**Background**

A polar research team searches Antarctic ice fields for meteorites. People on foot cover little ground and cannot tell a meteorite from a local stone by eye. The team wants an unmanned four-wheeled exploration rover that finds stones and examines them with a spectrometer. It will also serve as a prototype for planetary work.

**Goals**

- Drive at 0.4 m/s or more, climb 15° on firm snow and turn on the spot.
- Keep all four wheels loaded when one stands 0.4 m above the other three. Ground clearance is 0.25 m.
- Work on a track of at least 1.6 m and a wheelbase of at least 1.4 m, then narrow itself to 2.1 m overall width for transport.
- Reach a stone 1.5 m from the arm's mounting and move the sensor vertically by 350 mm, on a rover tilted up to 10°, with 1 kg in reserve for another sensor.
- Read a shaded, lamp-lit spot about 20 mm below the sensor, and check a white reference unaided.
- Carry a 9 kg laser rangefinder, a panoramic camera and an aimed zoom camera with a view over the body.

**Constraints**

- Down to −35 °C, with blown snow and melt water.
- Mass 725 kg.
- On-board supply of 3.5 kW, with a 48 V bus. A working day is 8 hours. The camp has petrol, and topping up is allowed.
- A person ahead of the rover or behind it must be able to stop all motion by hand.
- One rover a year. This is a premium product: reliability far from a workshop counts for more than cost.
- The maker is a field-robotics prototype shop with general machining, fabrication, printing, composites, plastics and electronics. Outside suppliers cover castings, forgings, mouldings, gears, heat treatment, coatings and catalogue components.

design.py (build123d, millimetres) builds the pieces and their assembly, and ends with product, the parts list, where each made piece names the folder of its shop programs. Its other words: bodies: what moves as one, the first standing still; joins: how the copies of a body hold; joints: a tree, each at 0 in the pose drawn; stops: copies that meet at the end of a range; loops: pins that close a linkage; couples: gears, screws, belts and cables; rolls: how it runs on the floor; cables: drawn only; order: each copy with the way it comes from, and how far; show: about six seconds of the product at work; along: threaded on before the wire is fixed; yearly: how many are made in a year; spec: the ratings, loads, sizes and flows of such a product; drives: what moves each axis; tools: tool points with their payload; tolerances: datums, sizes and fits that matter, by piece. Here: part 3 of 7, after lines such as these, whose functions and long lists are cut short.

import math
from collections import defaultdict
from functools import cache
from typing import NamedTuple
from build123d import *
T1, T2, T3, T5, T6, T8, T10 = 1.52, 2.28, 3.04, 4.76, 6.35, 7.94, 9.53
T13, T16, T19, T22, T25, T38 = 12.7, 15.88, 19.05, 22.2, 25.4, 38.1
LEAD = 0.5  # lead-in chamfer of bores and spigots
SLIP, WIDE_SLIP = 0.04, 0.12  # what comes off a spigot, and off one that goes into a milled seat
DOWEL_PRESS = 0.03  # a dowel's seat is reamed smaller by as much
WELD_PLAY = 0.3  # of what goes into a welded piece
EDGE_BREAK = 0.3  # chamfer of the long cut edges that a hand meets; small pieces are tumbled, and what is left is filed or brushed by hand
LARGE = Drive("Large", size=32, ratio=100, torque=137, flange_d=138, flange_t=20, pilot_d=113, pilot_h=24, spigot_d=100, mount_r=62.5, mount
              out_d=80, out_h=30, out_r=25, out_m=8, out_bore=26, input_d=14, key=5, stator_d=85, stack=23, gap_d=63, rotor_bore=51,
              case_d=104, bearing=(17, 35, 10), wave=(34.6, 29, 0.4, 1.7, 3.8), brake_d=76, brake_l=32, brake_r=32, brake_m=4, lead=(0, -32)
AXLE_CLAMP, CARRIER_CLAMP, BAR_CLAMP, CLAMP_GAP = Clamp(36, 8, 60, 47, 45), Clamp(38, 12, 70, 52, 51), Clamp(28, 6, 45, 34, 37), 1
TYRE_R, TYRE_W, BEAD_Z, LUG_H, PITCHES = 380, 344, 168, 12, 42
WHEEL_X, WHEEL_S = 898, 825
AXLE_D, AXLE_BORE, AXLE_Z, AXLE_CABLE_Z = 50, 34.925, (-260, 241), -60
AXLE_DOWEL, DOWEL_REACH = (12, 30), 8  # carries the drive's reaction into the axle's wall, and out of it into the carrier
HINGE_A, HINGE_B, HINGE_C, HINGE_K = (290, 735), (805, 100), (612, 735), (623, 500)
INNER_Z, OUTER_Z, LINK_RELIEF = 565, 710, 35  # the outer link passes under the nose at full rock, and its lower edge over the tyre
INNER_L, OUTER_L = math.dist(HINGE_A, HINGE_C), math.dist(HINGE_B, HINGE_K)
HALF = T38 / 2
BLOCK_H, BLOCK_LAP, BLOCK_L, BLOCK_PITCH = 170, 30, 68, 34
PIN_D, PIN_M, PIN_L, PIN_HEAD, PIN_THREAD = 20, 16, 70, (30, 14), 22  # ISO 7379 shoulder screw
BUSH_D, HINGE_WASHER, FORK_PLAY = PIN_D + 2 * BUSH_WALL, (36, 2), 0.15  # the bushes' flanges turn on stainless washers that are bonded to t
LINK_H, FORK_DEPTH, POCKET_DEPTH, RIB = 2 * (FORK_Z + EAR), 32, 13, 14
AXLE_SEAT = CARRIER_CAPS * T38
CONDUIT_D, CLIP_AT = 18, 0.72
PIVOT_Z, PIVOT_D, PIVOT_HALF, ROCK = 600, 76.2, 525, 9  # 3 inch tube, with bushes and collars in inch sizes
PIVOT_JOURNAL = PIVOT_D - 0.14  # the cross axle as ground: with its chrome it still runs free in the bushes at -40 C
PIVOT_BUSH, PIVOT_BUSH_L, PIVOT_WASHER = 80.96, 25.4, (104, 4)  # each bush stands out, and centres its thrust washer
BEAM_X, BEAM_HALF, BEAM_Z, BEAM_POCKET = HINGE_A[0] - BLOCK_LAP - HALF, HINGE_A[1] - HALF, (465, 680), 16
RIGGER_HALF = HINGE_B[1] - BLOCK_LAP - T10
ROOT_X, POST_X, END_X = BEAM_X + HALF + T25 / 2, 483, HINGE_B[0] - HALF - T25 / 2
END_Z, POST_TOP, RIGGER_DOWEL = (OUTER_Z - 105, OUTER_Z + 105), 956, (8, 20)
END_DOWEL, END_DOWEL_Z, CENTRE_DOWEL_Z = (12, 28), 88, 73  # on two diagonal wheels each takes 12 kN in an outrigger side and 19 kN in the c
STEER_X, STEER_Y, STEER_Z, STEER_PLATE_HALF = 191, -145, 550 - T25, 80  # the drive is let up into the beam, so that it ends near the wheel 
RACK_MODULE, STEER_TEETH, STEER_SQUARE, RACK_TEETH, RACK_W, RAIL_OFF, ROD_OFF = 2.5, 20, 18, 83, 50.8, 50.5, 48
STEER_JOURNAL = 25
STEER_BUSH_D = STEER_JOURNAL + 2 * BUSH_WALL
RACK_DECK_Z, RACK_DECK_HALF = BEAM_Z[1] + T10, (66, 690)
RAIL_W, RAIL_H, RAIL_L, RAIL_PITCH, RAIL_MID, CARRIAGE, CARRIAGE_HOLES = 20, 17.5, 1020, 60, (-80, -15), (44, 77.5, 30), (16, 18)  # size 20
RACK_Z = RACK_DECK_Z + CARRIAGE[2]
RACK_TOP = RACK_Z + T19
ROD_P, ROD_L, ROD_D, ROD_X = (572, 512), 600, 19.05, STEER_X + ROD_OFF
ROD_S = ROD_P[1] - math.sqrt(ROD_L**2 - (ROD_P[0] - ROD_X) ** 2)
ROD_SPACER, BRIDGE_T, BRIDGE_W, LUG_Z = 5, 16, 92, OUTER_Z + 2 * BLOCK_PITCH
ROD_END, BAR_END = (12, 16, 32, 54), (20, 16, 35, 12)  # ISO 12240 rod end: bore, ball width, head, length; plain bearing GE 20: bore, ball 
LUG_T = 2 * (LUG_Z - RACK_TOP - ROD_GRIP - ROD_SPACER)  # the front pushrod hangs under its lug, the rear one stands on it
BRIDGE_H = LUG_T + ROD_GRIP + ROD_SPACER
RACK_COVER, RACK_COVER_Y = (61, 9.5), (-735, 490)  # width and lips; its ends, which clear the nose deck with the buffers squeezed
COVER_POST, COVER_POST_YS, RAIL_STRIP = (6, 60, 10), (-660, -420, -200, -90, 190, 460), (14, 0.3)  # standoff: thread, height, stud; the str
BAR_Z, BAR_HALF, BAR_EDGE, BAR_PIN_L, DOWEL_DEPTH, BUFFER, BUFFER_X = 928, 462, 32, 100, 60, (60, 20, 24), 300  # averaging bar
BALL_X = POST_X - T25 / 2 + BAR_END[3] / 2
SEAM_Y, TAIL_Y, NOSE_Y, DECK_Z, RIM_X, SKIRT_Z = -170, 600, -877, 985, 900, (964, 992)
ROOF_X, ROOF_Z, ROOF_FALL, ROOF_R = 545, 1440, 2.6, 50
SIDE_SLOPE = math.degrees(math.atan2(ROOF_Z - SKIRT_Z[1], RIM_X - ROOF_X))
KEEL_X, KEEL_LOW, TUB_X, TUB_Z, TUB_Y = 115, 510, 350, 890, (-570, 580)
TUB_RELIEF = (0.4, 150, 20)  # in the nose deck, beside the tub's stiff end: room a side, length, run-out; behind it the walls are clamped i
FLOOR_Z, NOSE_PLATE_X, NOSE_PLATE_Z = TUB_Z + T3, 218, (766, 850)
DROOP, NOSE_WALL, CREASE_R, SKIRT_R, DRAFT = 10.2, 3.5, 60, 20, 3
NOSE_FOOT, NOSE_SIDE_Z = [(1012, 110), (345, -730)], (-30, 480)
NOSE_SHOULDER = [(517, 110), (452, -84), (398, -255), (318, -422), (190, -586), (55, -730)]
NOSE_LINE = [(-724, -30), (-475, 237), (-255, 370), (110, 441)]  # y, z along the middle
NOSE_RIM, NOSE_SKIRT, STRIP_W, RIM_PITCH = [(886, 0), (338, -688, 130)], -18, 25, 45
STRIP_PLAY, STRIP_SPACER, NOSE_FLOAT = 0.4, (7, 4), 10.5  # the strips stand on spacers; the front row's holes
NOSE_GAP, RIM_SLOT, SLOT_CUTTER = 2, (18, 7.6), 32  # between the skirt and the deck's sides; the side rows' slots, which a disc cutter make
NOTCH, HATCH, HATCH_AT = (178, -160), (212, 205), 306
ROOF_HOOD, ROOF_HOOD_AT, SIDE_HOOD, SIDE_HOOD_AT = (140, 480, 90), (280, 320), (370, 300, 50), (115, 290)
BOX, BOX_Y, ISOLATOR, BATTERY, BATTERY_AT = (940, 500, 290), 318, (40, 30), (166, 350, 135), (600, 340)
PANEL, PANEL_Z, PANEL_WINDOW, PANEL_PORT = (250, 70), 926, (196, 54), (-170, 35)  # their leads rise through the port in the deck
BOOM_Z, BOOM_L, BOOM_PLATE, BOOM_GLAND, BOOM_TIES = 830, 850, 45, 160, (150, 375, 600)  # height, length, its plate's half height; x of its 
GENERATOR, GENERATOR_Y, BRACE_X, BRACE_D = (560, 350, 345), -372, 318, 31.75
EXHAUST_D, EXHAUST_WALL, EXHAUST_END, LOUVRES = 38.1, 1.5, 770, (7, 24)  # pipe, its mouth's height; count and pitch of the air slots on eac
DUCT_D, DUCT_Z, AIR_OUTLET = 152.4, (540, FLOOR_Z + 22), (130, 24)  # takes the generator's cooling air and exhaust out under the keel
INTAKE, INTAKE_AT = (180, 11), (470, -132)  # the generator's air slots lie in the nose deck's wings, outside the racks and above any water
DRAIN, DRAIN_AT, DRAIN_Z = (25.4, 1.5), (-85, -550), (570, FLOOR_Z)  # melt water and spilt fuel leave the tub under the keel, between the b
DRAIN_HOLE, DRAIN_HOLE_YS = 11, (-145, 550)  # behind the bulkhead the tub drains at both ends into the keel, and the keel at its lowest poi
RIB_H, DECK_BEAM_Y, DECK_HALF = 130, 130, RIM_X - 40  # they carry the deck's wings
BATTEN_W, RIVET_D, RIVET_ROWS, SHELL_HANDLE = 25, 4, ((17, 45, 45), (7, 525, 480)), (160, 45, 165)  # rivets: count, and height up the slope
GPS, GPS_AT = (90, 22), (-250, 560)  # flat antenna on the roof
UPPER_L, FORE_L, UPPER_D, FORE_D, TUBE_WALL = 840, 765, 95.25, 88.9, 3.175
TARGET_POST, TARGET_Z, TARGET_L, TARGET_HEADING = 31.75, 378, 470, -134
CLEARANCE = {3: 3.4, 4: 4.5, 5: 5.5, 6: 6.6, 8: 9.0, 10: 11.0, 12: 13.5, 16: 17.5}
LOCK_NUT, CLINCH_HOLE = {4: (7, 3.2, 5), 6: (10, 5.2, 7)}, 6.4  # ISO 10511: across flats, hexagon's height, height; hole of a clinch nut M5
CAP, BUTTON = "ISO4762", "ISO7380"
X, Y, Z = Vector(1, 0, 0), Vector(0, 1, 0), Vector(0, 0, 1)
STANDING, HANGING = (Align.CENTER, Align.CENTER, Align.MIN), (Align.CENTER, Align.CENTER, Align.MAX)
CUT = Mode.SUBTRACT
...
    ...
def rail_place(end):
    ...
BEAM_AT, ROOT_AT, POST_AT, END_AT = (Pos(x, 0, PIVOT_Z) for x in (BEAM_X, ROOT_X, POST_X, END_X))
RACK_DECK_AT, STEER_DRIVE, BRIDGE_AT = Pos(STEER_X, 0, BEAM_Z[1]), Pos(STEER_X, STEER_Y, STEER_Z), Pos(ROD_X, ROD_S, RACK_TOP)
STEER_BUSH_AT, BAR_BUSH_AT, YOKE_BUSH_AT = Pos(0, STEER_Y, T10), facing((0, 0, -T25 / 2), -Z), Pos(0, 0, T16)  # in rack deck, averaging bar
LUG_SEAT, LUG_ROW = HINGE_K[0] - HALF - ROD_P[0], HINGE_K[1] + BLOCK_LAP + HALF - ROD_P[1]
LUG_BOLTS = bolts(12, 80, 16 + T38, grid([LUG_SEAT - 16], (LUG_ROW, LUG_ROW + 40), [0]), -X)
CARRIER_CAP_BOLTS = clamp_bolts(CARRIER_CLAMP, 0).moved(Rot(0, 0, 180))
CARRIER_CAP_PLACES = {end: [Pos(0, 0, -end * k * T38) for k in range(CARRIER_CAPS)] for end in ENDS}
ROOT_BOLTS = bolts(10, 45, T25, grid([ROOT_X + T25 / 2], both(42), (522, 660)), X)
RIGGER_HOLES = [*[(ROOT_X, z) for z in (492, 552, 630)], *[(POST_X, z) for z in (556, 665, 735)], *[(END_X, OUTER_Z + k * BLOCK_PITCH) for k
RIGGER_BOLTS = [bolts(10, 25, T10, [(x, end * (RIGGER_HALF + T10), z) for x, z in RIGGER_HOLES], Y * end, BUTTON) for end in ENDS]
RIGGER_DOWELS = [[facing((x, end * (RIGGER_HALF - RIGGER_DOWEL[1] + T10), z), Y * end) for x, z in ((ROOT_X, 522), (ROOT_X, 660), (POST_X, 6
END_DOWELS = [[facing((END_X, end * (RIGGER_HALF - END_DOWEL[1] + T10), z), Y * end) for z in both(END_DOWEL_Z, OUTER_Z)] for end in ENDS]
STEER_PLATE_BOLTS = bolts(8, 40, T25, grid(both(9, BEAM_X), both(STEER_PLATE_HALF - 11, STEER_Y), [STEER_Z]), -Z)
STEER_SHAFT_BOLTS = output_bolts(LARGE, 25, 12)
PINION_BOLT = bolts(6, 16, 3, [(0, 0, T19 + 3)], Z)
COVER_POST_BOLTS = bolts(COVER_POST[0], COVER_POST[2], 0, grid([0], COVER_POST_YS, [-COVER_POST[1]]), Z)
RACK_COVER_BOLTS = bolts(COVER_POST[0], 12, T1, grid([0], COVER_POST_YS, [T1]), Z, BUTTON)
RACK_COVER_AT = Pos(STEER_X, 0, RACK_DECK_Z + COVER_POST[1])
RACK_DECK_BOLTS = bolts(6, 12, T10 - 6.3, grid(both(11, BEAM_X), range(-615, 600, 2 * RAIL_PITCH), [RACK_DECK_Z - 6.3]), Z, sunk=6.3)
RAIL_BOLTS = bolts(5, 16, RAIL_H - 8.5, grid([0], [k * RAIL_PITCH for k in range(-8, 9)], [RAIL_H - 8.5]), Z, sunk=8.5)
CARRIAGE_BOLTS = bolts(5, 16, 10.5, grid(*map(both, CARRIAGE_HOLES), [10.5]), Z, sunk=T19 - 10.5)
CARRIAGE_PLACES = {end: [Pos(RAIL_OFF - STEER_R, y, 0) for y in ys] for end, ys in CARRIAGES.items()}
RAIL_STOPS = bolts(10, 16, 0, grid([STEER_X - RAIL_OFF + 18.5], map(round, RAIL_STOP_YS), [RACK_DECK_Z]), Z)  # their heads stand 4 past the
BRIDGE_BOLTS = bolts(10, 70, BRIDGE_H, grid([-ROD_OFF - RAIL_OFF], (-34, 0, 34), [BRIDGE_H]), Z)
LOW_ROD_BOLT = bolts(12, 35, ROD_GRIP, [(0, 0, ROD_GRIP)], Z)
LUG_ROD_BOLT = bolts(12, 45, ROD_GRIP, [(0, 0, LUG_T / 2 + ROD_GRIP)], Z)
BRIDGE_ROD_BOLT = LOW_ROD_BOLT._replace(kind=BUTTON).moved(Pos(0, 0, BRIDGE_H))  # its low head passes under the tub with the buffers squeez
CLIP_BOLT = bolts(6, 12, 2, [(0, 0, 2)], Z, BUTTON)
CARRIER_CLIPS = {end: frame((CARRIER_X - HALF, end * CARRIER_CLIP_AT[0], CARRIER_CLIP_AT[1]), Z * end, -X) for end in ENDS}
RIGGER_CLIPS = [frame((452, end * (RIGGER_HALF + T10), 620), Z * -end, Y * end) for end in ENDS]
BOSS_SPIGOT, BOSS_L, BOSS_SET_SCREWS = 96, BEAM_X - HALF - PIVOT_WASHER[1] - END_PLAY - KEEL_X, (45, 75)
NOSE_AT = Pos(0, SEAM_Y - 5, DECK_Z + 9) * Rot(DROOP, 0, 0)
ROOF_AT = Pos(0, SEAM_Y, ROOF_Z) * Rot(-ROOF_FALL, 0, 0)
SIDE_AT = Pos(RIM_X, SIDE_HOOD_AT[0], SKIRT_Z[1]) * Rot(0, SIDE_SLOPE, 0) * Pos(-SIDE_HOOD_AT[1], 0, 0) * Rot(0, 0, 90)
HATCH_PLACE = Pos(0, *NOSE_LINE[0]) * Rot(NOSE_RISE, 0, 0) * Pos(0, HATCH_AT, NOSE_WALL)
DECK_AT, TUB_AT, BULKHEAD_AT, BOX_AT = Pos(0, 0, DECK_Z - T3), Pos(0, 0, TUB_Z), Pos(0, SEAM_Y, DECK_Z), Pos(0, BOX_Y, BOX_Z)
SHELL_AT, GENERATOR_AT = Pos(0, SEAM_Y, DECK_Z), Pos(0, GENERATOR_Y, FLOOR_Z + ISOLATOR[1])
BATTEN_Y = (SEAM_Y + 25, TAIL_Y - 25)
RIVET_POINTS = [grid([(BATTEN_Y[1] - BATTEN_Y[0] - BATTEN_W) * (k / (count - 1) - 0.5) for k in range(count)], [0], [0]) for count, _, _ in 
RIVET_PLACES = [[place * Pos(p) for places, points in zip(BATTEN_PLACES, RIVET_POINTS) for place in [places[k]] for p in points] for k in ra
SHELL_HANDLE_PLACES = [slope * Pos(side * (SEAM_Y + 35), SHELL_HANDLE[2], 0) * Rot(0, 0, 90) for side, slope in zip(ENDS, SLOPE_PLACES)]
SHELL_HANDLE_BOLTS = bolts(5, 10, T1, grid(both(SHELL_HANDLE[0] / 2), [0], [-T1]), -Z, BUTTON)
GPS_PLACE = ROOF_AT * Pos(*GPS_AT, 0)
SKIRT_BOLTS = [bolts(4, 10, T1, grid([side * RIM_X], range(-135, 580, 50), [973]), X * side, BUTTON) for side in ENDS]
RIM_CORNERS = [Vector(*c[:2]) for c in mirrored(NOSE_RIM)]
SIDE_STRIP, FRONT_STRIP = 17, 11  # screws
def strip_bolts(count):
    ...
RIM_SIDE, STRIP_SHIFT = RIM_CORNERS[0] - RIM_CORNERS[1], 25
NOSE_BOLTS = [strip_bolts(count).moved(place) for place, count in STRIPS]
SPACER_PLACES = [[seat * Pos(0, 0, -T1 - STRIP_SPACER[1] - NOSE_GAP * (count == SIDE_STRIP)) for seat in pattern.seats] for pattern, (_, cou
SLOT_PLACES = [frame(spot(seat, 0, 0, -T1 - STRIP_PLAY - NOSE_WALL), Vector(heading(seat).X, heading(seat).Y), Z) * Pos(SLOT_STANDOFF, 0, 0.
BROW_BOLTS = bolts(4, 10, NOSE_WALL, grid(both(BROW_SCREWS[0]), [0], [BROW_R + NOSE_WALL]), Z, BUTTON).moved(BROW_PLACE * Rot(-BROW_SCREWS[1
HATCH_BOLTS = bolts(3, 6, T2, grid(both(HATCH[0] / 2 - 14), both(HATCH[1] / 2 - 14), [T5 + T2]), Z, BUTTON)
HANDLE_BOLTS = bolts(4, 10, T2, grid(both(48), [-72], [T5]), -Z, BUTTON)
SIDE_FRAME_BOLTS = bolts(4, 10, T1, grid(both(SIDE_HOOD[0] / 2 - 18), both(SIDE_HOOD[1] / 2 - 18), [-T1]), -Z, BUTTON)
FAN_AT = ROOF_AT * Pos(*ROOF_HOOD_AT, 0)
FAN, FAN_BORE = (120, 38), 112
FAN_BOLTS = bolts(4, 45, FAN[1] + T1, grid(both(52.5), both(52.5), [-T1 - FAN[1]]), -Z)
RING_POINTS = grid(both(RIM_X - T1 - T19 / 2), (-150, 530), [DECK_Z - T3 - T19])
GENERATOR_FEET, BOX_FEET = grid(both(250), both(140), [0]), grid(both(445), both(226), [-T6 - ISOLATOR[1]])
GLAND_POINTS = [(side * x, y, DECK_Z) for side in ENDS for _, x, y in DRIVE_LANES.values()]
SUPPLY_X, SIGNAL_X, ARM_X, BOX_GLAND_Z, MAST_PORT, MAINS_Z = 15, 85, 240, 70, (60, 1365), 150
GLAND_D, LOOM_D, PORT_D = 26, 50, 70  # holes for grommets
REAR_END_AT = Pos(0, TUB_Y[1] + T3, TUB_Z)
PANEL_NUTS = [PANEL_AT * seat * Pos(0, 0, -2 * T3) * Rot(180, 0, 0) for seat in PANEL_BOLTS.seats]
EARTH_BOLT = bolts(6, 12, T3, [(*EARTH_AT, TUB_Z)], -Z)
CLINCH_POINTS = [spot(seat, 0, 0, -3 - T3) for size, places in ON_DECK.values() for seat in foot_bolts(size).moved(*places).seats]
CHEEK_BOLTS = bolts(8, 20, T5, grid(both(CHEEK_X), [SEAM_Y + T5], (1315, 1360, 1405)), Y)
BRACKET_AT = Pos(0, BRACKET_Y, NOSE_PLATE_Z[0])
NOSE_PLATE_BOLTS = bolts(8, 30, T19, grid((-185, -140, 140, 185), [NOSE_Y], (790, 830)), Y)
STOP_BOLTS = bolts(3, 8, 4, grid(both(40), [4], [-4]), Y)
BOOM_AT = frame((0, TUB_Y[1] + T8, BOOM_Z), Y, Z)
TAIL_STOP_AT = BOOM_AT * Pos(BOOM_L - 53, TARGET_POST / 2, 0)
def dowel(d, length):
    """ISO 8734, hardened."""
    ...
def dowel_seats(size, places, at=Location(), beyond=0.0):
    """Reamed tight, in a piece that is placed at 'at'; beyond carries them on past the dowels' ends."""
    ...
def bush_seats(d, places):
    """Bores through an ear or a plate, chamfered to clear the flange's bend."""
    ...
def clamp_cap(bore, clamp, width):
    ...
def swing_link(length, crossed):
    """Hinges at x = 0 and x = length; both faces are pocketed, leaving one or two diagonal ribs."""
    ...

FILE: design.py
def make_inner_link():
    return swing_link(INNER_L, True)


def make_outer_link():
    return swing_link(OUTER_L, False)

def make_conduit_clip():
    """P-clip; the conduit runs along x beside the screw."""
    eye = CONDUIT_D / 2
    with BuildPart() as part:
        block(both(10), (-9, eye + 8), (0, 2))
        rod(CONDUIT_D + 4.5, (-10, eye + 8, eye + 2.25), (10, eye + 8, eye + 2.25))
        rod(CONDUIT_D + 0.5, (-10, eye + 8, eye + 2.25), (10, eye + 8, eye + 2.25), CUT)
        clear(CLIP_BOLT)
    return part.part


def make_carrier():
    """x runs from the axle toward the rover's middle, y up, z toward the wheel; for the left front and the right rear corner."""
    front, back, top = WHEEL_S - HINGE_C[1] + HALF, WHEEL_S - HINGE_K[1] - BLOCK_LAP, OUTER_Z - TYRE_R + 95
    tongue = [(front, 54, 10), (-CARRIER_CLAMP.half, 54, 10), (-CARRIER_CLAMP.half, CLAMP_GAP, 2)]
    at = carrier_place(-1)
    with BuildPart() as part:
        extrude(outline([(160, CLAMP_GAP, 20), (240, top - 185, 20), (back, top - 185, 3), (back, top, 3), (back - 90, top, 20), (front, 302, 3), *tongue]), HALF, both=True)
        extrude(outline([(140, CLAMP_GAP, 10), (140, 30, 10), (CARRIER_CLAMP.half, 54, 20), *tongue[1:]], Plane.XY.offset(HALF)), AXLE_SEAT - T38)  # the boss runs out along the tongue
        holes(AXLE_D - SLIP, [(0, 0, 0)], reach=AXLE_SEAT)
        fillet([lip for lip in part.edges().filter_by(Axis.Z) if lip.center().Y < 2 * CLAMP_GAP and abs(lip.center().X) < AXLE_D / 2], 1)
        holes(30, [(215, 352, 0)])
        for z in (HALF - POCKET_DEPTH, -HALF):
            extrude(outline(rounded([(138, 10), (232, 318), (138, 318)], 9), Plane.XY.offset(z)), POCKET_DEPTH, mode=CUT)
        tap(BLOCK_BOLTS.moved(hinge_place("C", -1)), CLIP_BOLT.moved(CARRIER_CLIPS[-1]), at=at)
        tap(BLOCK_BOLTS.moved(hinge_place("K", -1)), LUG_BOLTS.moved(lug_place(-1)), at=at, through=T38)
        tap(CARRIER_CAP_BOLTS.moved(*CARRIER_CAP_PLACES[-1]))
        dowel_seats(AXLE_DOWEL, [DOWEL_UP])
        for hinge, beyond in (("C", 0), ("K", T38)):
            dowel_seats(RIGGER_DOWEL, [hinge_place(hinge, -1) * place for place in BLOCK_DOWELS], at, beyond)
    return part.part


def make_mirrored_carrier():
    """For the left rear and the right front corner."""
    carrier = make_carrier()
    with BuildPart() as part:
        mirror(carrier, about=Plane.XY)
    return part.part


def make_carrier_cap():
    return clamp_cap(AXLE_D - SLIP, CARRIER_CLAMP, T38)


def make_pushrod_lug():
    """Lies on the outer link's hinge block, whose top screw it shares, and steps down to the carrier."""
    back, step, end = LUG_SEAT - 16, LUG_ROW + 23, LUG_ROW + 57
    with BuildPart() as part:
        extrude(outline([(-16, -20, 14), (LUG_SEAT, -4), (LUG_SEAT, step, 4), (LUG_SEAT + T38, step), (LUG_SEAT + T38, end), (back, end), (back, 22, 5), (-16, 14, 14)]), LUG_T / 2, both=True)
        clear(LUG_BOLTS)
        tap(LUG_ROD_BOLT, through=LUG_T)
    return part.part


PUSHROD_INSET = ROD_END[3] - 22


def make_pushrod():
    with BuildPart() as part:
        rod(ROD_D, (PUSHROD_INSET, 0, 0), (ROD_L - PUSHROD_INSET, 0, 0))
        tap(bolts(12, 22, 0, [(PUSHROD_INSET, 0, 0)], -X), bolts(12, 22, 0, [(ROD_L - PUSHROD_INSET, 0, 0)], X))
    return part.part


def make_rod_spacer():
    with BuildPart() as part:
        revolve(sleeve(12.2, 19, 0, ROD_SPACER, 0.3), Axis.Z)
    return part.part


# ---------------------------------------------------------------- Bogie


def make_beam():
    low, top = (z - PIVOT_Z for z in BEAM_Z)
    seat, half = STEER_Z + T25 - PIVOT_Z, STEER_PLATE_HALF + 11
    notch = [(STEER_Y + y, *rest) for y, *rest in mirrored([(-half, low), (-half, seat, 10), (-38, seat), (-38, seat + 30, 10)])]
    with BuildPart() as part:
        extrude(outline([(-BEAM_HALF, low), *notch, (BEAM_HALF, low), (BEAM_HALF, top), (-BEAM_HALF, top)], Plane.YZ), HALF, both=True)
        for x in (-HALF, HALF - BEAM_POCKET):
            for ys in ((-684, -475), (-461, -252), (90, 380), (394, 684)):
                extrude(outline(oblong(ys, (low + 18, top - 22), 14), Plane.YZ.offset(x)), BEAM_POCKET, mode=CUT)
        holes(PIVOT_BUSH, [(0, 0, 0)], X)
        tap(BLOCK_BOLTS.moved(*[hinge_place("A", end) for end in ENDS]), ROOT_BOLTS, STEER_PLATE_BOLTS, RACK_DECK_BOLTS, at=BEAM_AT)
        dowel_seats(RIGGER_DOWEL, [hinge_place("A", end) * place for end in ENDS for place in BLOCK_DOWELS], BEAM_AT)
    return part.part


def make_root_block():
    with BuildPart() as part:
        block(both(T25 / 2), both(RIGGER_HALF), (475 - PIVOT_Z, BEAM_Z[1] - PIVOT_Z))
        holes(PIVOT_D + 4, [(0, 0, 0)], X)
        clear(ROOT_BOLTS, at=ROOT_AT)
        tap(*RIGGER_BOLTS, at=ROOT_AT)
        dowel_seats(RIGGER_DOWEL, sum(RIGGER_DOWELS, []), ROOT_AT)
    return part.part


def make_bogie_post():
    """Carries the outer pivot bush, and the spherical bearing that the averaging bar slides in."""
    with BuildPart() as part:
        extrude(outline(mirrored([(RIGGER_HALF, -62), (RIGGER_HALF, 175), (28, POST_TOP - PIVOT_Z, 20)]), Plane.YZ), T25 / 2, both=True)
        holes(PIVOT_BUSH, [(0, 0, 0)], X)
        holes(BAR_END[2] - 4, [(0, 0, BAR_Z - PIVOT_Z)], X)
        rod(BAR_END[2] - DOWEL_PRESS, (-T25 / 2, 0, BAR_Z - PIVOT_Z), (BAR_END[3] - T25 / 2, 0, BAR_Z - PIVOT_Z), CUT)
        tap(*RIGGER_BOLTS, at=POST_AT)
        dowel_seats(RIGGER_DOWEL, sum(RIGGER_DOWELS, []), POST_AT)
    return part.part


def make_end_block():
    with BuildPart() as part:
        block(both(T25 / 2), both(RIGGER_HALF), [z - PIVOT_Z for z in END_Z])
        holes(20, grid([0], [0], both(32, OUTER_Z - PIVOT_Z)), X)
        tap(CENTRE_BOLTS.moved(hinge_place("B", -1)), at=END_AT, through=T25)
        tap(*RIGGER_BOLTS, at=END_AT)
        dowel_seats(END_DOWEL, sum(END_DOWELS, []), END_AT)
        dowel_seats(END_DOWEL, [hinge_place("B", -1) * place for place in CENTRE_DOWELS], END_AT, T25)
    return part.part


def make_outrigger_side():
    root, tip = ROOT_X - T25 / 2, END_X + T25 / 2
    with BuildPart() as part:
        extrude(outline([(root, 475), (330, 475, 30), (tip, END_Z[0]), (tip, END_Z[1]), (500, END_Z[1], 30), (415, BEAM_Z[1], 30), (root, BEAM_Z[1])], Plane.XZ), T10 / 2, both=True)
        holes(90, [(378, 0, 590), (625, 0, 690)], Y)
        holes(CLEARANCE[10], [(x, 0, z) for x, z in RIGGER_HOLES], Y)
        for (d, _), places in ((RIGGER_DOWEL, RIGGER_DOWELS[0]), (END_DOWEL, END_DOWELS[0])):
            holes(d, [place.position for place in places], Y, reach=100)
        holes(CLIP_BOLT.m, [RIGGER_CLIPS[0].position], Y, reach=100)
    return part.part


def make_steering_plate():
    ring_r, beam, half = LARGE.flange_d / 2 + 4, BEAM_X - STEER_X, STEER_PLATE_HALF
    with BuildPart() as part:
        extrude(outline([(beam + HALF - 1, -half, 5), (beam + HALF - 1, half, 5), (0, half, 5), (-45, 57), (-45, -57), (0, -half, 5)]), T25)
        Cylinder(ring_r, T25, align=STANDING)
        holes(LARGE.pilot_d, [(0, 0, 0)])
        clear(STEER_PLATE_BOLTS, at=STEER_DRIVE)
        tap(motor_bolts(LARGE)[0])
    return part.part


def make_steering_shaft():
    """Its square end drives the pinion."""
    z, pinion, pilot = LARGE.out_h, RACK_Z - STEER_Z, LARGE.out_bore - SLIP
    with BuildPart() as part:
        revolve(section([(0, z - 4), (pilot, z - 4, LEAD), (pilot, z), (LARGE.out_d - 5, z, LEAD), (LARGE.out_d - 5, z + 12, LEAD), (32, z + 12), (32, pinion - 50), (STEER_JOURNAL - SLIP, pinion - 46),
                         (STEER_JOURNAL - SLIP, pinion + T19 - 0.3, LEAD), (0, pinion + T19 - 0.3)]), Axis.Z)
        with BuildSketch(Plane.XY.offset(pinion)):
            Circle(STEER_SQUARE)
            Rectangle(STEER_SQUARE - SLIP, STEER_SQUARE - SLIP, mode=CUT)
        extrude(amount=T19, mode=CUT)
        clear(STEER_SHAFT_BOLTS)
        tap(PINION_BOLT.moved(Pos(0, 0, pinion)))
    return part.part


def make_steering_pinion():
    with BuildPart() as part:
        extrude(gear_outline(RACK_MODULE, STEER_TEETH), T19)
        block(both(STEER_SQUARE / 2), both(STEER_SQUARE / 2), (0, T19), CUT)
    return part.part


def make_pinion_washer():
    with BuildPart() as part:
        revolve(section([(CLEARANCE[6], 0), (28, 0, 0.3), (28, 3, 0.3), (CLEARANCE[6], 3)]), Axis.Z)
    return part.part


def make_rack_cover():
    """Keeps snow and fingers from the pinion and from the teeth of both racks; only their tips come out, at the ends of the stroke."""
    width, lip = RACK_COVER
    with BuildPart() as part:
        extrude(outline(folded(mirrored([(width / 2, -lip), (width / 2, T1)]), T1, 2), Plane.XZ.offset(-RACK_COVER_Y[0])), RACK_COVER_Y[0] - RACK_COVER_Y[1])
        clear(RACK_COVER_BOLTS)
    return part.part


def standoff(m, height, stud, across, depth):
    with BuildPart() as part:
        extrude(outline([p[:2] for p in ring(across / math.sqrt(3), 6)]), height)
        rod(m, (0, 0, 0), (0, 0, -stud))
        rod(m, (0, 0, height), (0, 0, height - depth), CUT)
    return part.part


def make_cover_post():
    return standoff(*COVER_POST, 10, 14)


def make_rack_deck():
    with BuildPart() as part:
        extrude(outline(oblong(both(RACK_DECK_HALF[0] + 3, 3), both(RACK_DECK_HALF[1]), 5)), T10)
        bush_seats(STEER_BUSH_D, [STEER_BUSH_AT])
        clear(RACK_DECK_BOLTS, at=RACK_DECK_AT)
        tap(RAIL_BOLTS.moved(*[rail_place(end) for end in ENDS]), COVER_POST_BOLTS.moved(RACK_COVER_AT), RAIL_STOPS, at=RACK_DECK_AT, through=T10)
    return part.part


def rail_side(play):
    """The rail's flank from its waist upward, grown by the carriage's play."""
    side = RAIL_W / 2 + play
    return [(side, 8), (side - 2.7, 11), (side, 14), (side, RAIL_H + play)]


def make_rail():
    with BuildPart() as part:
        extrude(outline(mirrored([(RAIL_W / 2, 0), *rail_side(0)]), Plane.XZ), RAIL_L / 2, both=True)
        block(both(RAIL_STRIP[0] / 2), both(RAIL_L), (RAIL_H - RAIL_STRIP[1], RAIL_H), CUT)
        clear(RAIL_BOLTS)
    return part.part


def make_rail_strip():
    """Self-adhesive steel tape in the rail's top; it keeps water out of the counterbores."""
    with BuildPart() as part:
        block(both(RAIL_STRIP[0] / 2), both(RAIL_L / 2), (RAIL_H - RAIL_STRIP[1], RAIL_H))
    return part.part


def make_carriage():
    """Its top lies on z = 0."""
    (width, length, height), gap = CARRIAGE, 4.6
    corners = [(width / 2, height), (width / 2, gap), (RAIL_W / 2 + SLIP, gap), *rail_side(SLIP)]
    with BuildPart() as part:
        extrude(outline(mirrored([(x, z - height) for x, z in corners]), Plane.XZ), length / 2, both=True)
        tap(CARRIAGE_BOLTS)
    return part.part


def make_rack():
    """Drilled for the front pushrod's pin and for the rear one's bridge, so that it serves as either."""
    with BuildPart() as part:
        extrude(rack_outline(RACK_MODULE, RACK_TEETH, RACK_W), T19)
        clear(CARRIAGE_BOLTS.moved(*CARRIAGE_PLACES[1], CARRIAGE_PLACES[-1][-1]))
        tap(LOW_ROD_BOLT.moved(Pos(ROD_X, -ROD_S, RACK_TOP)), at=rack_place(-1), through=T19)
        tap(BRIDGE_BOLTS.moved(BRIDGE_AT), at=rack_place(1), through=T19)
    return part.part


def make_rod_bridge():
    """Stands on the inner rack and holds its pin over the outer rack's."""
    foot = both(17, -ROD_OFF - RAIL_OFF)
    with BuildPart() as part:
        extrude(outline([(foot[0], 0), (foot[1], 0), (foot[1], BRIDGE_H - BRIDGE_T, 12), (16, BRIDGE_H - BRIDGE_T), (16, BRIDGE_H), (foot[0], BRIDGE_H)], Plane.XZ), BRIDGE_W / 2, both=True)
        clear(BRIDGE_BOLTS)
        tap(BRIDGE_ROD_BOLT, through=BRIDGE_T)
    return part.part


# ---------------------------------------------------------------- Frame: one weldment of aluminium sheet


def under_nose(y):
    """Height of the nose deck's underside."""
    return NOSE_AT.position.Z + (y - NOSE_AT.position.Y) * math.tan(math.radians(DROOP)) - T10 / math.cos(math.radians(DROOP))


NOSE_STEP = [(NOSE_Y + 35, under_nose(NOSE_Y + 35)), (NOSE_Y + 35, NOSE_PLATE_Z[1]), (NOSE_Y, NOSE_PLATE_Z[1])]  # room for the nose's skirt
KEEL_LINE = [(NOSE_Y, NOSE_PLATE_Z[0]), (-640, 600), (-150, KEEL_LOW), (150, KEEL_LOW), (TUB_Y[1], 720)]


def make_keel_plate():
    step = TUB_Y[0] - T3 - 1
    with BuildPart() as part:
        extrude(outline([*KEEL_LINE, (TUB_Y[1], TUB_Z), (step, TUB_Z), (step, under_nose(step)), *NOSE_STEP], Plane.YZ), T8 / 2, both=True)
        holes(BOSS_SPIGOT + WELD_PLAY, [(0, 0, PIVOT_Z)], X)
    return part.part


def folded(line, thickness, radius):
    """Corners of a strip that lies to the left of line, with its bends rounded."""
    ways = [(Vector(*b) - Vector(*a)).normalized() for a, b in zip(line, line[1:])]
    near, far = [], []
    for k, point in enumerate(line):
        a, b = ways[max(k - 1, 0)], ways[min(k, len(ways) - 1)]
        other = Vector(*point) + Z.cross(a + b) * (thickness / (1 + a.dot(b)))
        radii = [] if k in (0, len(line) - 1) else [radius + thickness, radius][:: 1 if a.cross(b).Z > 0 else -1]
        near.append((*point, *radii[:1]))
        far.append((other.X, other.Y, *radii[1:]))
    return near + far[::-1]


def break_rim(skin):
    """Chamfers the outline of these faces of a folded sheet; this is done by hand, in the flat."""
    edges = [edge for face in skin for edge in face.outer_wire().edges()]
    chamfer([edge for edge in edges if edges.count(edge) == 1], EDGE_BREAK)


def make_keel_belly():
    line = [(NOSE_Y + TARGET_POST + 5, KEEL_LINE[0][1] - 20), *[(y, z + 6) for y, z in KEEL_LINE[1:-1]], (TUB_Y[1] - 8, 722), (TUB_Y[1] - 8, TUB_Z)]
    with BuildPart() as part:
        extrude(outline(folded(line, T2, 4), Plane.YZ), KEEL_X - T8, both=True)
        start, end = (Vector(0, *point) for point in line[1:3])
        way = (end - start).normalized()
        for d, (x, y) in ((DUCT_D, (0, GENERATOR_Y)), (DRAIN[0], DRAIN_AT)):
            with BuildSketch(Plane(start + X * x + way * ((y - start.Y) / way.Y), X, X.cross(way))):
                Ellipse((d + WELD_PLAY) / 2, (d + WELD_PLAY) / 2 / way.Y + T2 * abs(way.Z))
            extrude(amount=10, both=True, mode=CUT)
        holes(DRAIN_HOLE, [(0, 0, KEEL_LOW)])
    return part.part


def make_tub():
    top = DECK_Z - T3 - TUB_Z
    with BuildPart() as part:
        extrude(outline(folded([(-TUB_X, top), (-TUB_X, 0), (TUB_X, 0), (TUB_X, top)], T3, 4), Plane.XZ.offset(-TUB_Y[0])), TUB_Y[0] - TUB_Y[1])
        extrude(outline(oblong(both(78), (BAR_Z - TUB_Z - 20, BAR_Z - TUB_Z + 24), 5), Plane.YZ), 2 * TUB_X, both=True, mode=CUT)
        holes(CLEARANCE[8], [(x, y + GENERATOR_Y, 0) for x, y, _ in GENERATOR_FEET], reach=5)
        holes(DUCT_D + WELD_PLAY, [(0, GENERATOR_Y, 0)], reach=5)
        holes(AVERAGING_BOSS + WELD_PLAY, [(0, 0, 0)], reach=5)
        holes(DRAIN[0] + WELD_PLAY, [(*DRAIN_AT, 0)], reach=5)
        holes(DRAIN_HOLE, grid([0], DRAIN_HOLE_YS, [0]), reach=5)
        clear(EARTH_BOLT, at=TUB_AT)
    return part.part


def make_tub_end():
    with BuildPart() as part:
        extrude(outline(mirrored([(TUB_X, 0, 7), (TUB_X, DECK_Z - T3 - TUB_Z)]), Plane.XZ), T3)
    return part.part


def make_rear_tub_end():
    with BuildPart() as part:
        add(make_tub_end())
        extrude(outline(oblong(both(PANEL_WINDOW[0] / 2), both(PANEL_WINDOW[1] / 2, PANEL_Z - TUB_Z), 3), Plane.XZ), T3, mode=CUT)
        holes(CLINCH_HOLE, [(REAR_END_AT.inverse() * place).position for place in PANEL_NUTS], Y)
        holes(GLAND_D, [(BOOM_GLAND, 0, PANEL_Z - TUB_Z)], Y)
    return part.part


def make_air_duct():
    """Its rim stands above the tub's floor, and so keeps spilt fuel from the exhaust."""
    with BuildPart() as part:
        revolve(sleeve(DUCT_D - 2 * TUBE_WALL, DUCT_D, *DUCT_Z, EDGE_BREAK), Axis.Z)
    return part.part


def make_drain_pipe():
    with BuildPart() as part:
        revolve(sleeve(DRAIN[0] - 2 * DRAIN[1], DRAIN[0], *DRAIN_Z, 0), Axis.Z)
    return part.part


def make_rear_deck():
    with BuildPart() as part:
        block(both(RIM_X - T1), (SEAM_Y + T5, TAIL_Y - T1 - 1), (0, T3))
        holes(70, [(0, 0, 0)])
        holes(GLAND_D, [(x, y, 0) for x, y, _ in GLAND_POINTS])
        holes(CLEARANCE[8], [(x, y + BOX_Y, 0) for x, y, _ in BOX_FEET])
        holes(CLINCH_HOLE, [(p.X, p.Y, 0) for p in CLINCH_POINTS])
        holes(LOOM_D, [(*PANEL_PORT, 0)])
    return part.part


def make_tail_rib():
    """Stands on the rear deck over the tub's end; with the bulkhead and the deck beam it carries the batteries."""
    with BuildPart() as part:
        extrude(outline(mirrored([(DECK_HALF, 0), (DECK_HALF, 25), (TUB_X, RIB_H)]), Plane.XZ), T3)
    return part.part


def make_deck_beam():
    with BuildPart() as part:
        square_tube(T25, 2 * DECK_HALF)
    return part.part


RAIL_ENDS = (SEAM_Y + T5, TAIL_Y - T1 - 1)
RIM_RAIL_PLACES = [Pos(side * (RIM_X - T1 - T19 / 2), sum(RAIL_ENDS) / 2, DECK_Z - T3 - T19 / 2) for side in ENDS]


def rim_rail(side):
    at = RIM_RAIL_PLACES[side > 0]
    with BuildPart() as part:
        Box(T19, RAIL_ENDS[1] - RAIL_ENDS[0], T19)
        tap(SKIRT_BOLTS[side > 0], bolts(6, 10, 0, RING_POINTS, -Z), at=at)
    return part.part


def make_left_rim_rail():
    return rim_rail(1)


def make_right_rim_rail():
    return rim_rail(-1)


def make_tie_ring():
    """Ring bolt M6."""
    with BuildPart() as part:
        rod(6, (0, 0, 10), (0, 0, 0))
        rod(16, (0, 0, 0), (0, 0, -7))
        with Locations(facing((0, 0, -19), X)):
            Torus(13, 3)
    return part.part


def shell_section(inset):
    """Half of the rear shell's outline at the seam, about the deck's top, inset from its outside."""
    slope = math.radians(SIDE_SLOPE)
    knee = (RIM_X - inset, SKIRT_Z[1] - DECK_Z - inset * math.tan((math.pi / 2 - slope) / 2))
    return knee, lambda z: knee[0] - (z - knee[1]) / math.tan(slope)


def make_bulkhead():
    """Keeps the generator from the electronics, and carries the mast."""
    _, half_at = shell_section(T1 + 1)
    top, wall = ROOF_Z - DECK_Z - T1 - 1.5, TUB_X - T3 - 0.3
    with BuildPart() as part:
        extrude(outline(mirrored([(wall, FLOOR_Z - DECK_Z, 5), (wall, -T3), (RIM_X - T1 - 1, -T3), (RIM_X - T1 - 1, 6), (half_at(top), top, ROOF_R)]), Plane.XZ), -T5)
        clear(CHEEK_BOLTS, at=BULKHEAD_AT)
        holes(GLAND_D, [(-MAST_PORT[0], 0, MAINS_Z)], Y)
        holes(PORT_D, grid(both(MAST_PORT[0]), [0], [MAST_PORT[1] - DECK_Z]), Y)
    return part.part


def make_nose_deck():
    slot = (TUB_Y[0] - T3 - 1 - NOSE_AT.position.Y) / math.cos(math.radians(DROOP)) - 2
    (room, length, run_out), wall = TUB_RELIEF, TUB_X + WELD_PLAY / 2
    with BuildPart() as part:
        extrude(outline(mirrored([(x - NOSE_GAP * RIM_SIDE.length / RIM_SIDE.Y, *rest) for x, *rest in NOSE_RIM])), -T10)
        with BuildSketch():
            with Locations(*grid(both(INTAKE_AT[0]), [INTAKE_AT[1]], [0])):
                with GridLocations(0, LOUVRES[1], 1, LOUVRES[0]):
                    SlotOverall(*INTAKE)
        extrude(amount=-T10, mode=CUT)
        extrude(outline(mirrored([(TUB_X + room, slot), (TUB_X + room, slot + length), (wall, slot + length + run_out), (wall, 50)])), -T10, mode=CUT)
        tap(*NOSE_BOLTS)
    return part.part

def make_nose_plate():
    with BuildPart() as part:
        block(both(NOSE_PLATE_X), (0, T19), (0, NOSE_PLATE_Z[1] - NOSE_PLATE_Z[0]))
        clear(NOSE_PLATE_BOLTS, at=BRACKET_AT * Pos(0, T19, 0))
    return part.part


def make_nose_gusset():
    with BuildPart() as part:
        extrude(outline([(NOSE_Y, NOSE_PLATE_Z[0]), (-800, NOSE_PLATE_Z[0] + 20), (-770, under_nose(-770)), *NOSE_STEP], Plane.YZ), T8 / 2, both=True)
    return part.part


BRACE_ENDS = ((SEAM_Y, 1370), (-520, FLOOR_Z))
BRACE_WAY = Vector(0, BRACE_ENDS[1][0] - BRACE_ENDS[0][0], BRACE_ENDS[1][1] - BRACE_ENDS[0][1])
BRACE_PLACES = [frame((side * BRACE_X, *BRACE_ENDS[0]), BRACE_WAY, X) for side in ENDS]


def cut_ends(at, *planes):
    """Mitres a tube that is placed at 'at'; each plane's normal points into what stays."""
    for origin, normal in planes:
        split(bisect_by=Plane(at.inverse() * facing(origin, normal)), keep=Keep.TOP)


def make_mast_brace():
    with BuildPart() as part:
        rod(BRACE_D, (-50, 0, 0), (BRACE_WAY.length + 50, 0, 0))
        rod(BRACE_D - 2 * TUBE_WALL, (-50, 0, 0), (BRACE_WAY.length + 50, 0, 0), CUT)
        cut_ends(BRACE_PLACES[0], ((0, SEAM_Y, 0), -Y), ((0, 0, FLOOR_Z), Z))
    return part.part


def square_tube(size, length, wall=TUBE_WALL):
    block((0, length), both(size / 2), both(size / 2))
    block((0, length), both(size / 2 - wall), both(size / 2 - wall), CUT)


TARGET_POST_AT = frame((0, NOSE_Y + TARGET_POST / 2, TARGET_Z + TARGET_POST / 2), Z, X)
TARGET_AT = Pos(0, NOSE_Y + TARGET_POST / 2, TARGET_Z) * Rot(0, 0, TARGET_HEADING) * Pos(-25, 0, 0)


def make_target_post():
    with BuildPart() as part:
        square_tube(TARGET_POST, 830 - TARGET_Z - TARGET_POST / 2)
    return part.part


def make_target_arm():
    with BuildPart() as part:
        square_tube(TARGET_POST, TARGET_L)
        tap(TARGET_BOLTS.moved(TARGET_PLACE), through=TUBE_WALL)
    return part.part


TARGET_PLACE = Pos(TARGET_L - 20, 0, TARGET_POST / 2)
TARGET_BOLTS = bolts(3, 10, T6, grid((-30, -52), [0], [T6]), Z, BUTTON)  # outside the spot that the spectrometer sees


def make_target():
    """White reference for the spectrometer."""
    with BuildPart() as part:
        Cylinder(60, T6, align=STANDING)
        clear(TARGET_BOLTS)
    return part.part


def make_boom_plate():
    """Welded across the rear ends of both keel plates."""
    with BuildPart() as part:
        block(both(KEEL_X), (0, T8), both(BOOM_PLATE))
    return part.part


def make_tail_boom():
    with BuildPart() as part:
        square_tube(TARGET_POST, BOOM_L)
        tap(STOP_BOLTS.moved(TAIL_STOP_AT), at=BOOM_AT, through=TUBE_WALL)
    return part.part


def make_boom_tie():
    """Closed round the tail boom and the cable that lies on it."""
    half = TARGET_POST / 2
    with BuildPart() as part:
        extrude(outline(mirrored([(half + 1.2, -half - 1.2), (half + 1.2, half + 0.79), (3.25, half + 6.7)]), Plane.YZ), 2.4, both=True)
        extrude(outline(mirrored([(half, -half), (half, half), (3, half + 5.5)]), Plane.YZ), 5, both=True, mode=CUT)
    return part.part


# ---------------------------------------------------------------- Suspension


def make_cross_axle():
    with BuildPart() as part:
        revolve(sleeve(PIVOT_D - 2 * T6, PIVOT_JOURNAL, -PIVOT_HALF, PIVOT_HALF, 0), Axis.Z)
    return part.part


def make_axle_boss():
    """Welded into the keel; both are then bored in line."""
    with BuildPart() as part:
        revolve(section([(PIVOT_D, -T8, 1), (BOSS_SPIGOT, -T8, 1), (BOSS_SPIGOT, 0), (124, 0), (124, 10, 1), (100, 10), (100, BOSS_L, 1), (PIVOT_D, BOSS_L, 1)]), Axis.Z)
        holes(10, grid([0], [-44], BOSS_SET_SCREWS), Y, reach=12)
    return part.part


AVERAGING_SEAT, AVERAGING_BOSS, AVERAGING_SUNK = BAR_Z - T25 / 2 - 10, 50, 30


def make_averaging_boss():
    """The pin's shoulder is sunk in it."""
    floor, foot = FLOOR_Z - AVERAGING_SEAT, -AVERAGING_SUNK - PIN_THREAD - 4
    with BuildPart() as part:
        revolve(section([(PIN_D, 0, LEAD), (70, 0, 1), (70, floor), (AVERAGING_BOSS, floor), (AVERAGING_BOSS, foot, 1), (PIN_M, foot), (PIN_M, -AVERAGING_SUNK), (PIN_D, -AVERAGING_SUNK)]), Axis.Z)
    return part.part


def make_boss_plate():
    """Under the tub's floor: it takes the reaction of all four wheel drives from the boss to the keels."""
    with BuildPart() as part:
        block(both(KEEL_X - T8 - WELD_PLAY / 2), both(60), (-T16, 0))
        holes(AVERAGING_BOSS + WELD_PLAY, [(0, 0, 0)])
    return part.part


def make_averaging_bar():
    with BuildPart() as part:
        extrude(outline(mirrored([(BUFFER_X + 40, -BAR_EDGE), (BAR_HALF, -20), (BAR_HALF, 20), (BUFFER_X + 40, BAR_EDGE)])), T25 / 2, both=True)
        bush_seats(BUSH_D, [BAR_BUSH_AT])
        for side in ENDS:
            rod(BAR_END[0], (side * BAR_HALF, 0, 0), (side * (BAR_HALF - DOWEL_DEPTH), 0, 0), CUT)
    return part.part


def make_averaging_dowel():
    """Ground to f7, so that it slides in its ball."""
    return dowel(BAR_END[0] - 0.03, BAR_PIN_L)


BAR_SWING = math.atan((BAR_Z - PIVOT_Z) * math.sin(math.radians(ROCK)) / BALL_X)
BUFFER_Z = BAR_Z - 3
# Two buffers act at once: with the rover on two diagonal wheels each takes 14 kN, and the bar 90 MPa
BUFFER_PLACES = [Rot(0, 0, side * end * math.degrees(BAR_SWING)) * frame((side * BUFFER_X, end * (BAR_EDGE + BUFFER[1]), BUFFER_Z), X * side, Y * -end) for end in ENDS for side in ENDS]


def make_stop_block():
    """Welded into the corner of the tub's floor and wall; z runs along the buffer's stud."""
    wall, (low, high) = (TUB_X - T3 - 0.1 - BUFFER_PLACES[1].position.X) / math.cos(BAR_SWING), both(BUFFER_Z - FLOOR_Z)
    with BuildPart() as part:
        extrude(outline([(-30, low), (wall, low, 5), (wall, high, 5), (-30, high)]), -T25)
        holes(10, [(0, 0, 0)])
    return part.part


def make_buffer():
    with BuildPart() as part:
        rod(BUFFER[0], (0, 0, 0), (0, 0, BUFFER[1]))
        rod(10, (0, 0, 0), (0, 0, -BUFFER[2]))
    return part.part


# ---------------------------------------------------------------- Shells


def nose_body():
    """The sloping walls and the brow, run on past the rim and the seam."""
    with BuildPart() as part:
        for points, z in zip((NOSE_FOOT, NOSE_SHOULDER), NOSE_SIDE_Z):
            with BuildSketch(Plane.XY.offset(z)):
                with BuildLine():
                    for side in ENDS:
                        Spline([(side * x, y) for x, y in points])
                    for x, y in (points[0], points[-1]):
                        Line((x, y), (-x, y))
                make_face()
        loft(ruled=True)
        with BuildSketch(Plane.YZ):
            with BuildLine():
                front = Line(*NOSE_LINE[:2])
                brow = TangentArc(*NOSE_LINE[1:3], tangent=front % 1)
                TangentArc(*NOSE_LINE[2:], tangent=brow % 1)
                Polyline(NOSE_LINE[-1], (NOSE_LINE[-1][0], NOSE_LINE[0][1]), NOSE_LINE[0])
            make_face()
        extrude(amount=2 * RIM_X, both=True, mode=Mode.INTERSECT)
        fillet([e for e in part.edges() if abs(e.center().X) > 100 and e.center().Z > 0 and e.center().Y < 100], CREASE_R)
    return part.part


def skirt_prism(grown):
    """What the drafted skirt encloses, grown outward from the deck's edge."""
    rear = RIM_CORNERS[0] + (RIM_CORNERS[0] - RIM_CORNERS[1]) / 4
    with BuildPart() as part:
        with BuildSketch(Plane.XY.offset(NOSE_SKIRT)):
            add(outline(mirrored([(rear.X, rear.Y), NOSE_RIM[1]])))
            offset(amount=grown / math.cos(math.radians(DRAFT)) - NOSE_SKIRT * math.tan(math.radians(DRAFT)), kind=Kind.INTERSECTION)
        extrude(amount=NOSE_SIDE_Z[1], taper=DRAFT)
    return part.part


def nose_form(grown):
    """What the nose's inside encloses, grown outward."""
    body, prism, upright = offset(nose_body(), grown) if grown else nose_body(), skirt_prism(grown), math.sin(math.radians(DRAFT))
    with BuildPart() as part:
        add(body)
        add(prism, mode=Mode.INTERSECT)
        split(bisect_by=Plane.XZ.offset(-100), keep=Keep.TOP)
        skirt = part.faces().filter_by(lambda f: abs(f.normal_at().Z - upright) < 0.005)
        walls = part.faces().filter_by(lambda f: f.normal_at().Z > 2 * upright)
        fillet([e for e in skirt.edges() if e in walls.edges()], SKIRT_R + grown)
    return part.part


NOSE_TRIM = mirrored([(*NOTCH, 10), (NOTCH[0], 77), (ROOF_X - 20, 77), (RIM_X + 10, -4), (RIM_X + 10, -RIM_X)])
HATCH_OPENING = (HATCH[0] / 2 - 25, [spot(HATCH_PLACE, 0, y, 0).Y for y in both(HATCH[1] / 2 - 25)])


def make_nose_shell():
    outside, room = nose_form(NOSE_WALL), nose_form(0)
    with BuildPart() as part:
        add(outside)
        add(room, mode=CUT)
        extrude(outline(NOSE_TRIM), ROOF_Z, both=True, mode=Mode.INTERSECT)
        extrude(outline(oblong(both(HATCH_OPENING[0]), HATCH_OPENING[1], 10)), ROOF_Z, mode=CUT)
        clear(BROW_BOLTS)
        for k, place in enumerate(SPACER_PLACES[1]):
            holes(STRIP_SPACER[0] + 0.5 if k == FRONT_STRIP // 2 else NOSE_FLOAT, [place.position], heading(place), reach=STRIP_SPACER[1] + 1)
        with Locations(*SLOT_PLACES):
            Cylinder(SLOT_CUTTER / 2, RIM_SLOT[1], mode=CUT)
    return part.part


def strip_spacer(length):
    with BuildPart() as part:
        revolve(sleeve(4.3, STRIP_SPACER[0], 0, length, 0), Axis.Z)
    return part.part


def make_strip_spacer():
    return strip_spacer(STRIP_SPACER[1])


def make_side_spacer():
    return strip_spacer(STRIP_SPACER[1] + NOSE_GAP)


def make_side_strip():
    """Its front end is rolled round the nose's corner."""
    turn, out = math.atan2(RIM_SIDE.Y, RIM_SIDE.X), NOSE_WALL + 2 * STRIP_PLAY + T10 / 2 * math.tan(math.radians(DRAFT))
    corner, leg = RIM_SIDE.length / 2 + STRIP_SHIFT + out * math.tan(turn / 2) + STRIP_PLAY, 80
    line = [(-RIM_PITCH * SIDE_STRIP / 2 - 10, 0), (corner, 0), (corner + leg * math.cos(turn), -leg * math.sin(turn))]
    with BuildPart() as part:
        extrude(outline(folded(line, T1, round(NOSE_RIM[1][2] + NOSE_WALL)), Plane.XZ), STRIP_W / 2, both=True)
        break_rim(part.faces().filter_by(lambda f: f.normal_at().Z > 0.1))
        clear(strip_bolts(SIDE_STRIP))
    return part.part


def make_front_strip():
    with BuildPart() as part:
        block(both(RIM_PITCH * FRONT_STRIP / 2 + 10), both(STRIP_W / 2), (0, T1))
        clear(strip_bolts(FRONT_STRIP))
    return part.part


def make_hatch_frame():
    with BuildPart() as part:
        extrude(outline(oblong(both(HATCH[0] / 2 + 6), both(HATCH[1] / 2 + 6), 4)), T5)
        extrude(outline(oblong(both(HATCH[0] / 2 - 22), both(HATCH[1] / 2 - 22), 8)), T5, mode=CUT)
        tap(HATCH_BOLTS, through=T5)
    return part.part


def make_hatch():
    with BuildPart() as part:
        extrude(outline(oblong(both(HATCH[0] / 2 - 6), both(HATCH[1] / 2 - 6), 4), Plane.XY.offset(T5)), T2)
        clear(HATCH_BOLTS, HANDLE_BOLTS)
    return part.part


def bow_handle(pattern, d, height):
    (left, y, z), (right, _, _) = (spot(seat, 0, 0, -pattern.grip) for seat in pattern.seats)
    with BuildPart() as part:
        with BuildLine() as path:
            FilletPolyline((left, y, z), (left, y, z + height - d / 2), (right, y, z + height - d / 2), (right, y, z), radius=1.25 * d)
        with BuildSketch(Plane((left, y, z))):
            Circle(d / 2)
        sweep(path=path.line)
        tap(pattern)
    return part.part


def make_hatch_handle():
    return bow_handle(HANDLE_BOLTS, 8, 30)


def make_shell_handle():
    return bow_handle(SHELL_HANDLE_BOLTS, 10, SHELL_HANDLE[1])


def batten(points):
    """Stiffens the rear shell's slope from inside."""
    with BuildPart() as part:
        block(both((BATTEN_Y[1] - BATTEN_Y[0]) / 2), both(BATTEN_W / 2), (-2 * T1, -T1))
        holes(RIVET_D + 0.1, points)
    return part.part


def make_lower_batten():
    return batten(RIVET_POINTS[0])


def make_upper_batten():
    return batten(RIVET_POINTS[1])


def make_rivet():
    """As set, through the shell and a batten."""
    d, grip = RIVET_D, 2 * T1
    head, high = 0.875 * d, 0.6 * d
    dome = (head**2 + high**2) / (2 * high)
    with BuildPart() as part:
        with BuildSketch(Plane.XZ):
            with BuildLine():
                Polyline((head, 0), (d / 2, 0), (d / 2, -grip), (head, -grip))
                RadiusArc((head, -grip), (0, -grip - high), dome)
                Line((0, -grip - high), (0, high))
                RadiusArc((0, high), (head, 0), dome)
            make_face()
        revolve(axis=Axis.Z)
    return part.part


def make_gps_antenna():
    """Stuck to the roof by its pad; its lead leaves through the stub."""
    with BuildPart() as part:
        revolve(section([(0, -12), (12, -12), (12, 0), (GPS[0], 0), (GPS[0], GPS[1], 10), (0, GPS[1])]), Axis.Z)
    return part.part


def rear_room(inset):
    knee, half_at = shell_section(inset)
    high, low = ROOF_Z - DECK_Z + 50, SKIRT_Z[0] - DECK_Z - inset
    with BuildPart() as part:
        extrude(outline(mirrored([(knee[0], low), (*knee, 2 * T1 + 1 - inset), (half_at(high), high)]), Plane.XZ.offset(50)), SEAM_Y - TAIL_Y - 100)
        split(bisect_by=Plane(SHELL_AT.inverse() * ROOF_AT * Pos(0, 0, -inset)), keep=Keep.BOTTOM)
        fillet(part.faces().sort_by(Axis.Z)[-1].edges().filter_by(lambda e: abs(e.center().X) > 100), ROOF_R - inset)
    return part.part


def make_rear_shell():
    outside, inside = rear_room(0), rear_room(T1)
    with BuildPart() as part:
        add(outside)
        add(inside, mode=CUT)
        block(both(2 * RIM_X), (0, TAIL_Y - SEAM_Y), (SKIRT_Z[0] - DECK_Z, ROOF_Z), Mode.INTERSECT)
        rim = part.faces().filter_by(Plane.XZ) + part.faces().group_by(Axis.Z)[0]
        break_rim((part.faces() - rim).filter_by(lambda f: f.normal_at().dot(f.center()) > 0))
        clear(*SKIRT_BOLTS, SIDE_FRAME_BOLTS.moved(SIDE_AT), FAN_BOLTS.moved(FAN_AT), SHELL_HANDLE_BOLTS.moved(*SHELL_HANDLE_PLACES), at=SHELL_AT)
        with Locations(*[SHELL_AT.inverse() * place for places in RIVET_PLACES for place in places]):
            Cylinder((RIVET_D + 0.1) / 2, 10, mode=CUT)
        with Locations(SHELL_AT.inverse() * GPS_PLACE):
            Cylinder(6.5, 10, mode=CUT)
        with Locations(SHELL_AT.inverse() * FAN_AT):
            Cylinder(FAN_BORE / 2, 10, mode=CUT)
        with Locations(SHELL_AT.inverse() * SIDE_AT):
            Box(SIDE_HOOD[0] - 80, SIDE_HOOD[1] - 80, 10, mode=CUT)
    return part.part


def make_tail_panel():
    knee, half_at = shell_section(T1 + 0.1)
    top = ROOF_Z - DECK_Z - (TAIL_Y - SEAM_Y) * math.tan(math.radians(ROOF_FALL)) - T1 - 0.1
    with BuildPart() as part:
        extrude(outline(mirrored([(knee[0], SKIRT_Z[0] - DECK_Z), (*knee, 3), (half_at(top), top, ROOF_R - T1)]), Plane.XZ), T1)
    return part.part


def hood(size, outlets, feet=0.0):
    """A folded box, open below; its -y and +y walls stop short by outlets, and its x walls may end in feet."""
    (x, y), height, bend = (v / 2 for v in size[:2]), size[2], 2 + T1
    across = [(x + feet, T1), (x, T1), (x, height), (-x, height), (-x, T1), (-x - feet, T1)] if feet else [(x, 0), (x, height), (-x, height), (-x, 0)]
    with BuildPart() as part:
        extrude(outline(folded(across, T1, 2), Plane.XZ), y - bend - 0.5, both=True)
        extrude(outline(folded([(y, outlets[1]), (y, height), (-y, height), (-y, outlets[0])], T1, 2), Plane.YZ), x - bend - 0.5, both=True)
    return part.part


def make_roof_hood():
    return hood(ROOF_HOOD, (0, 55))


def make_side_hood():
    """The bay draws its air in under the lower edge."""
    return hood(SIDE_HOOD, (25, 0))
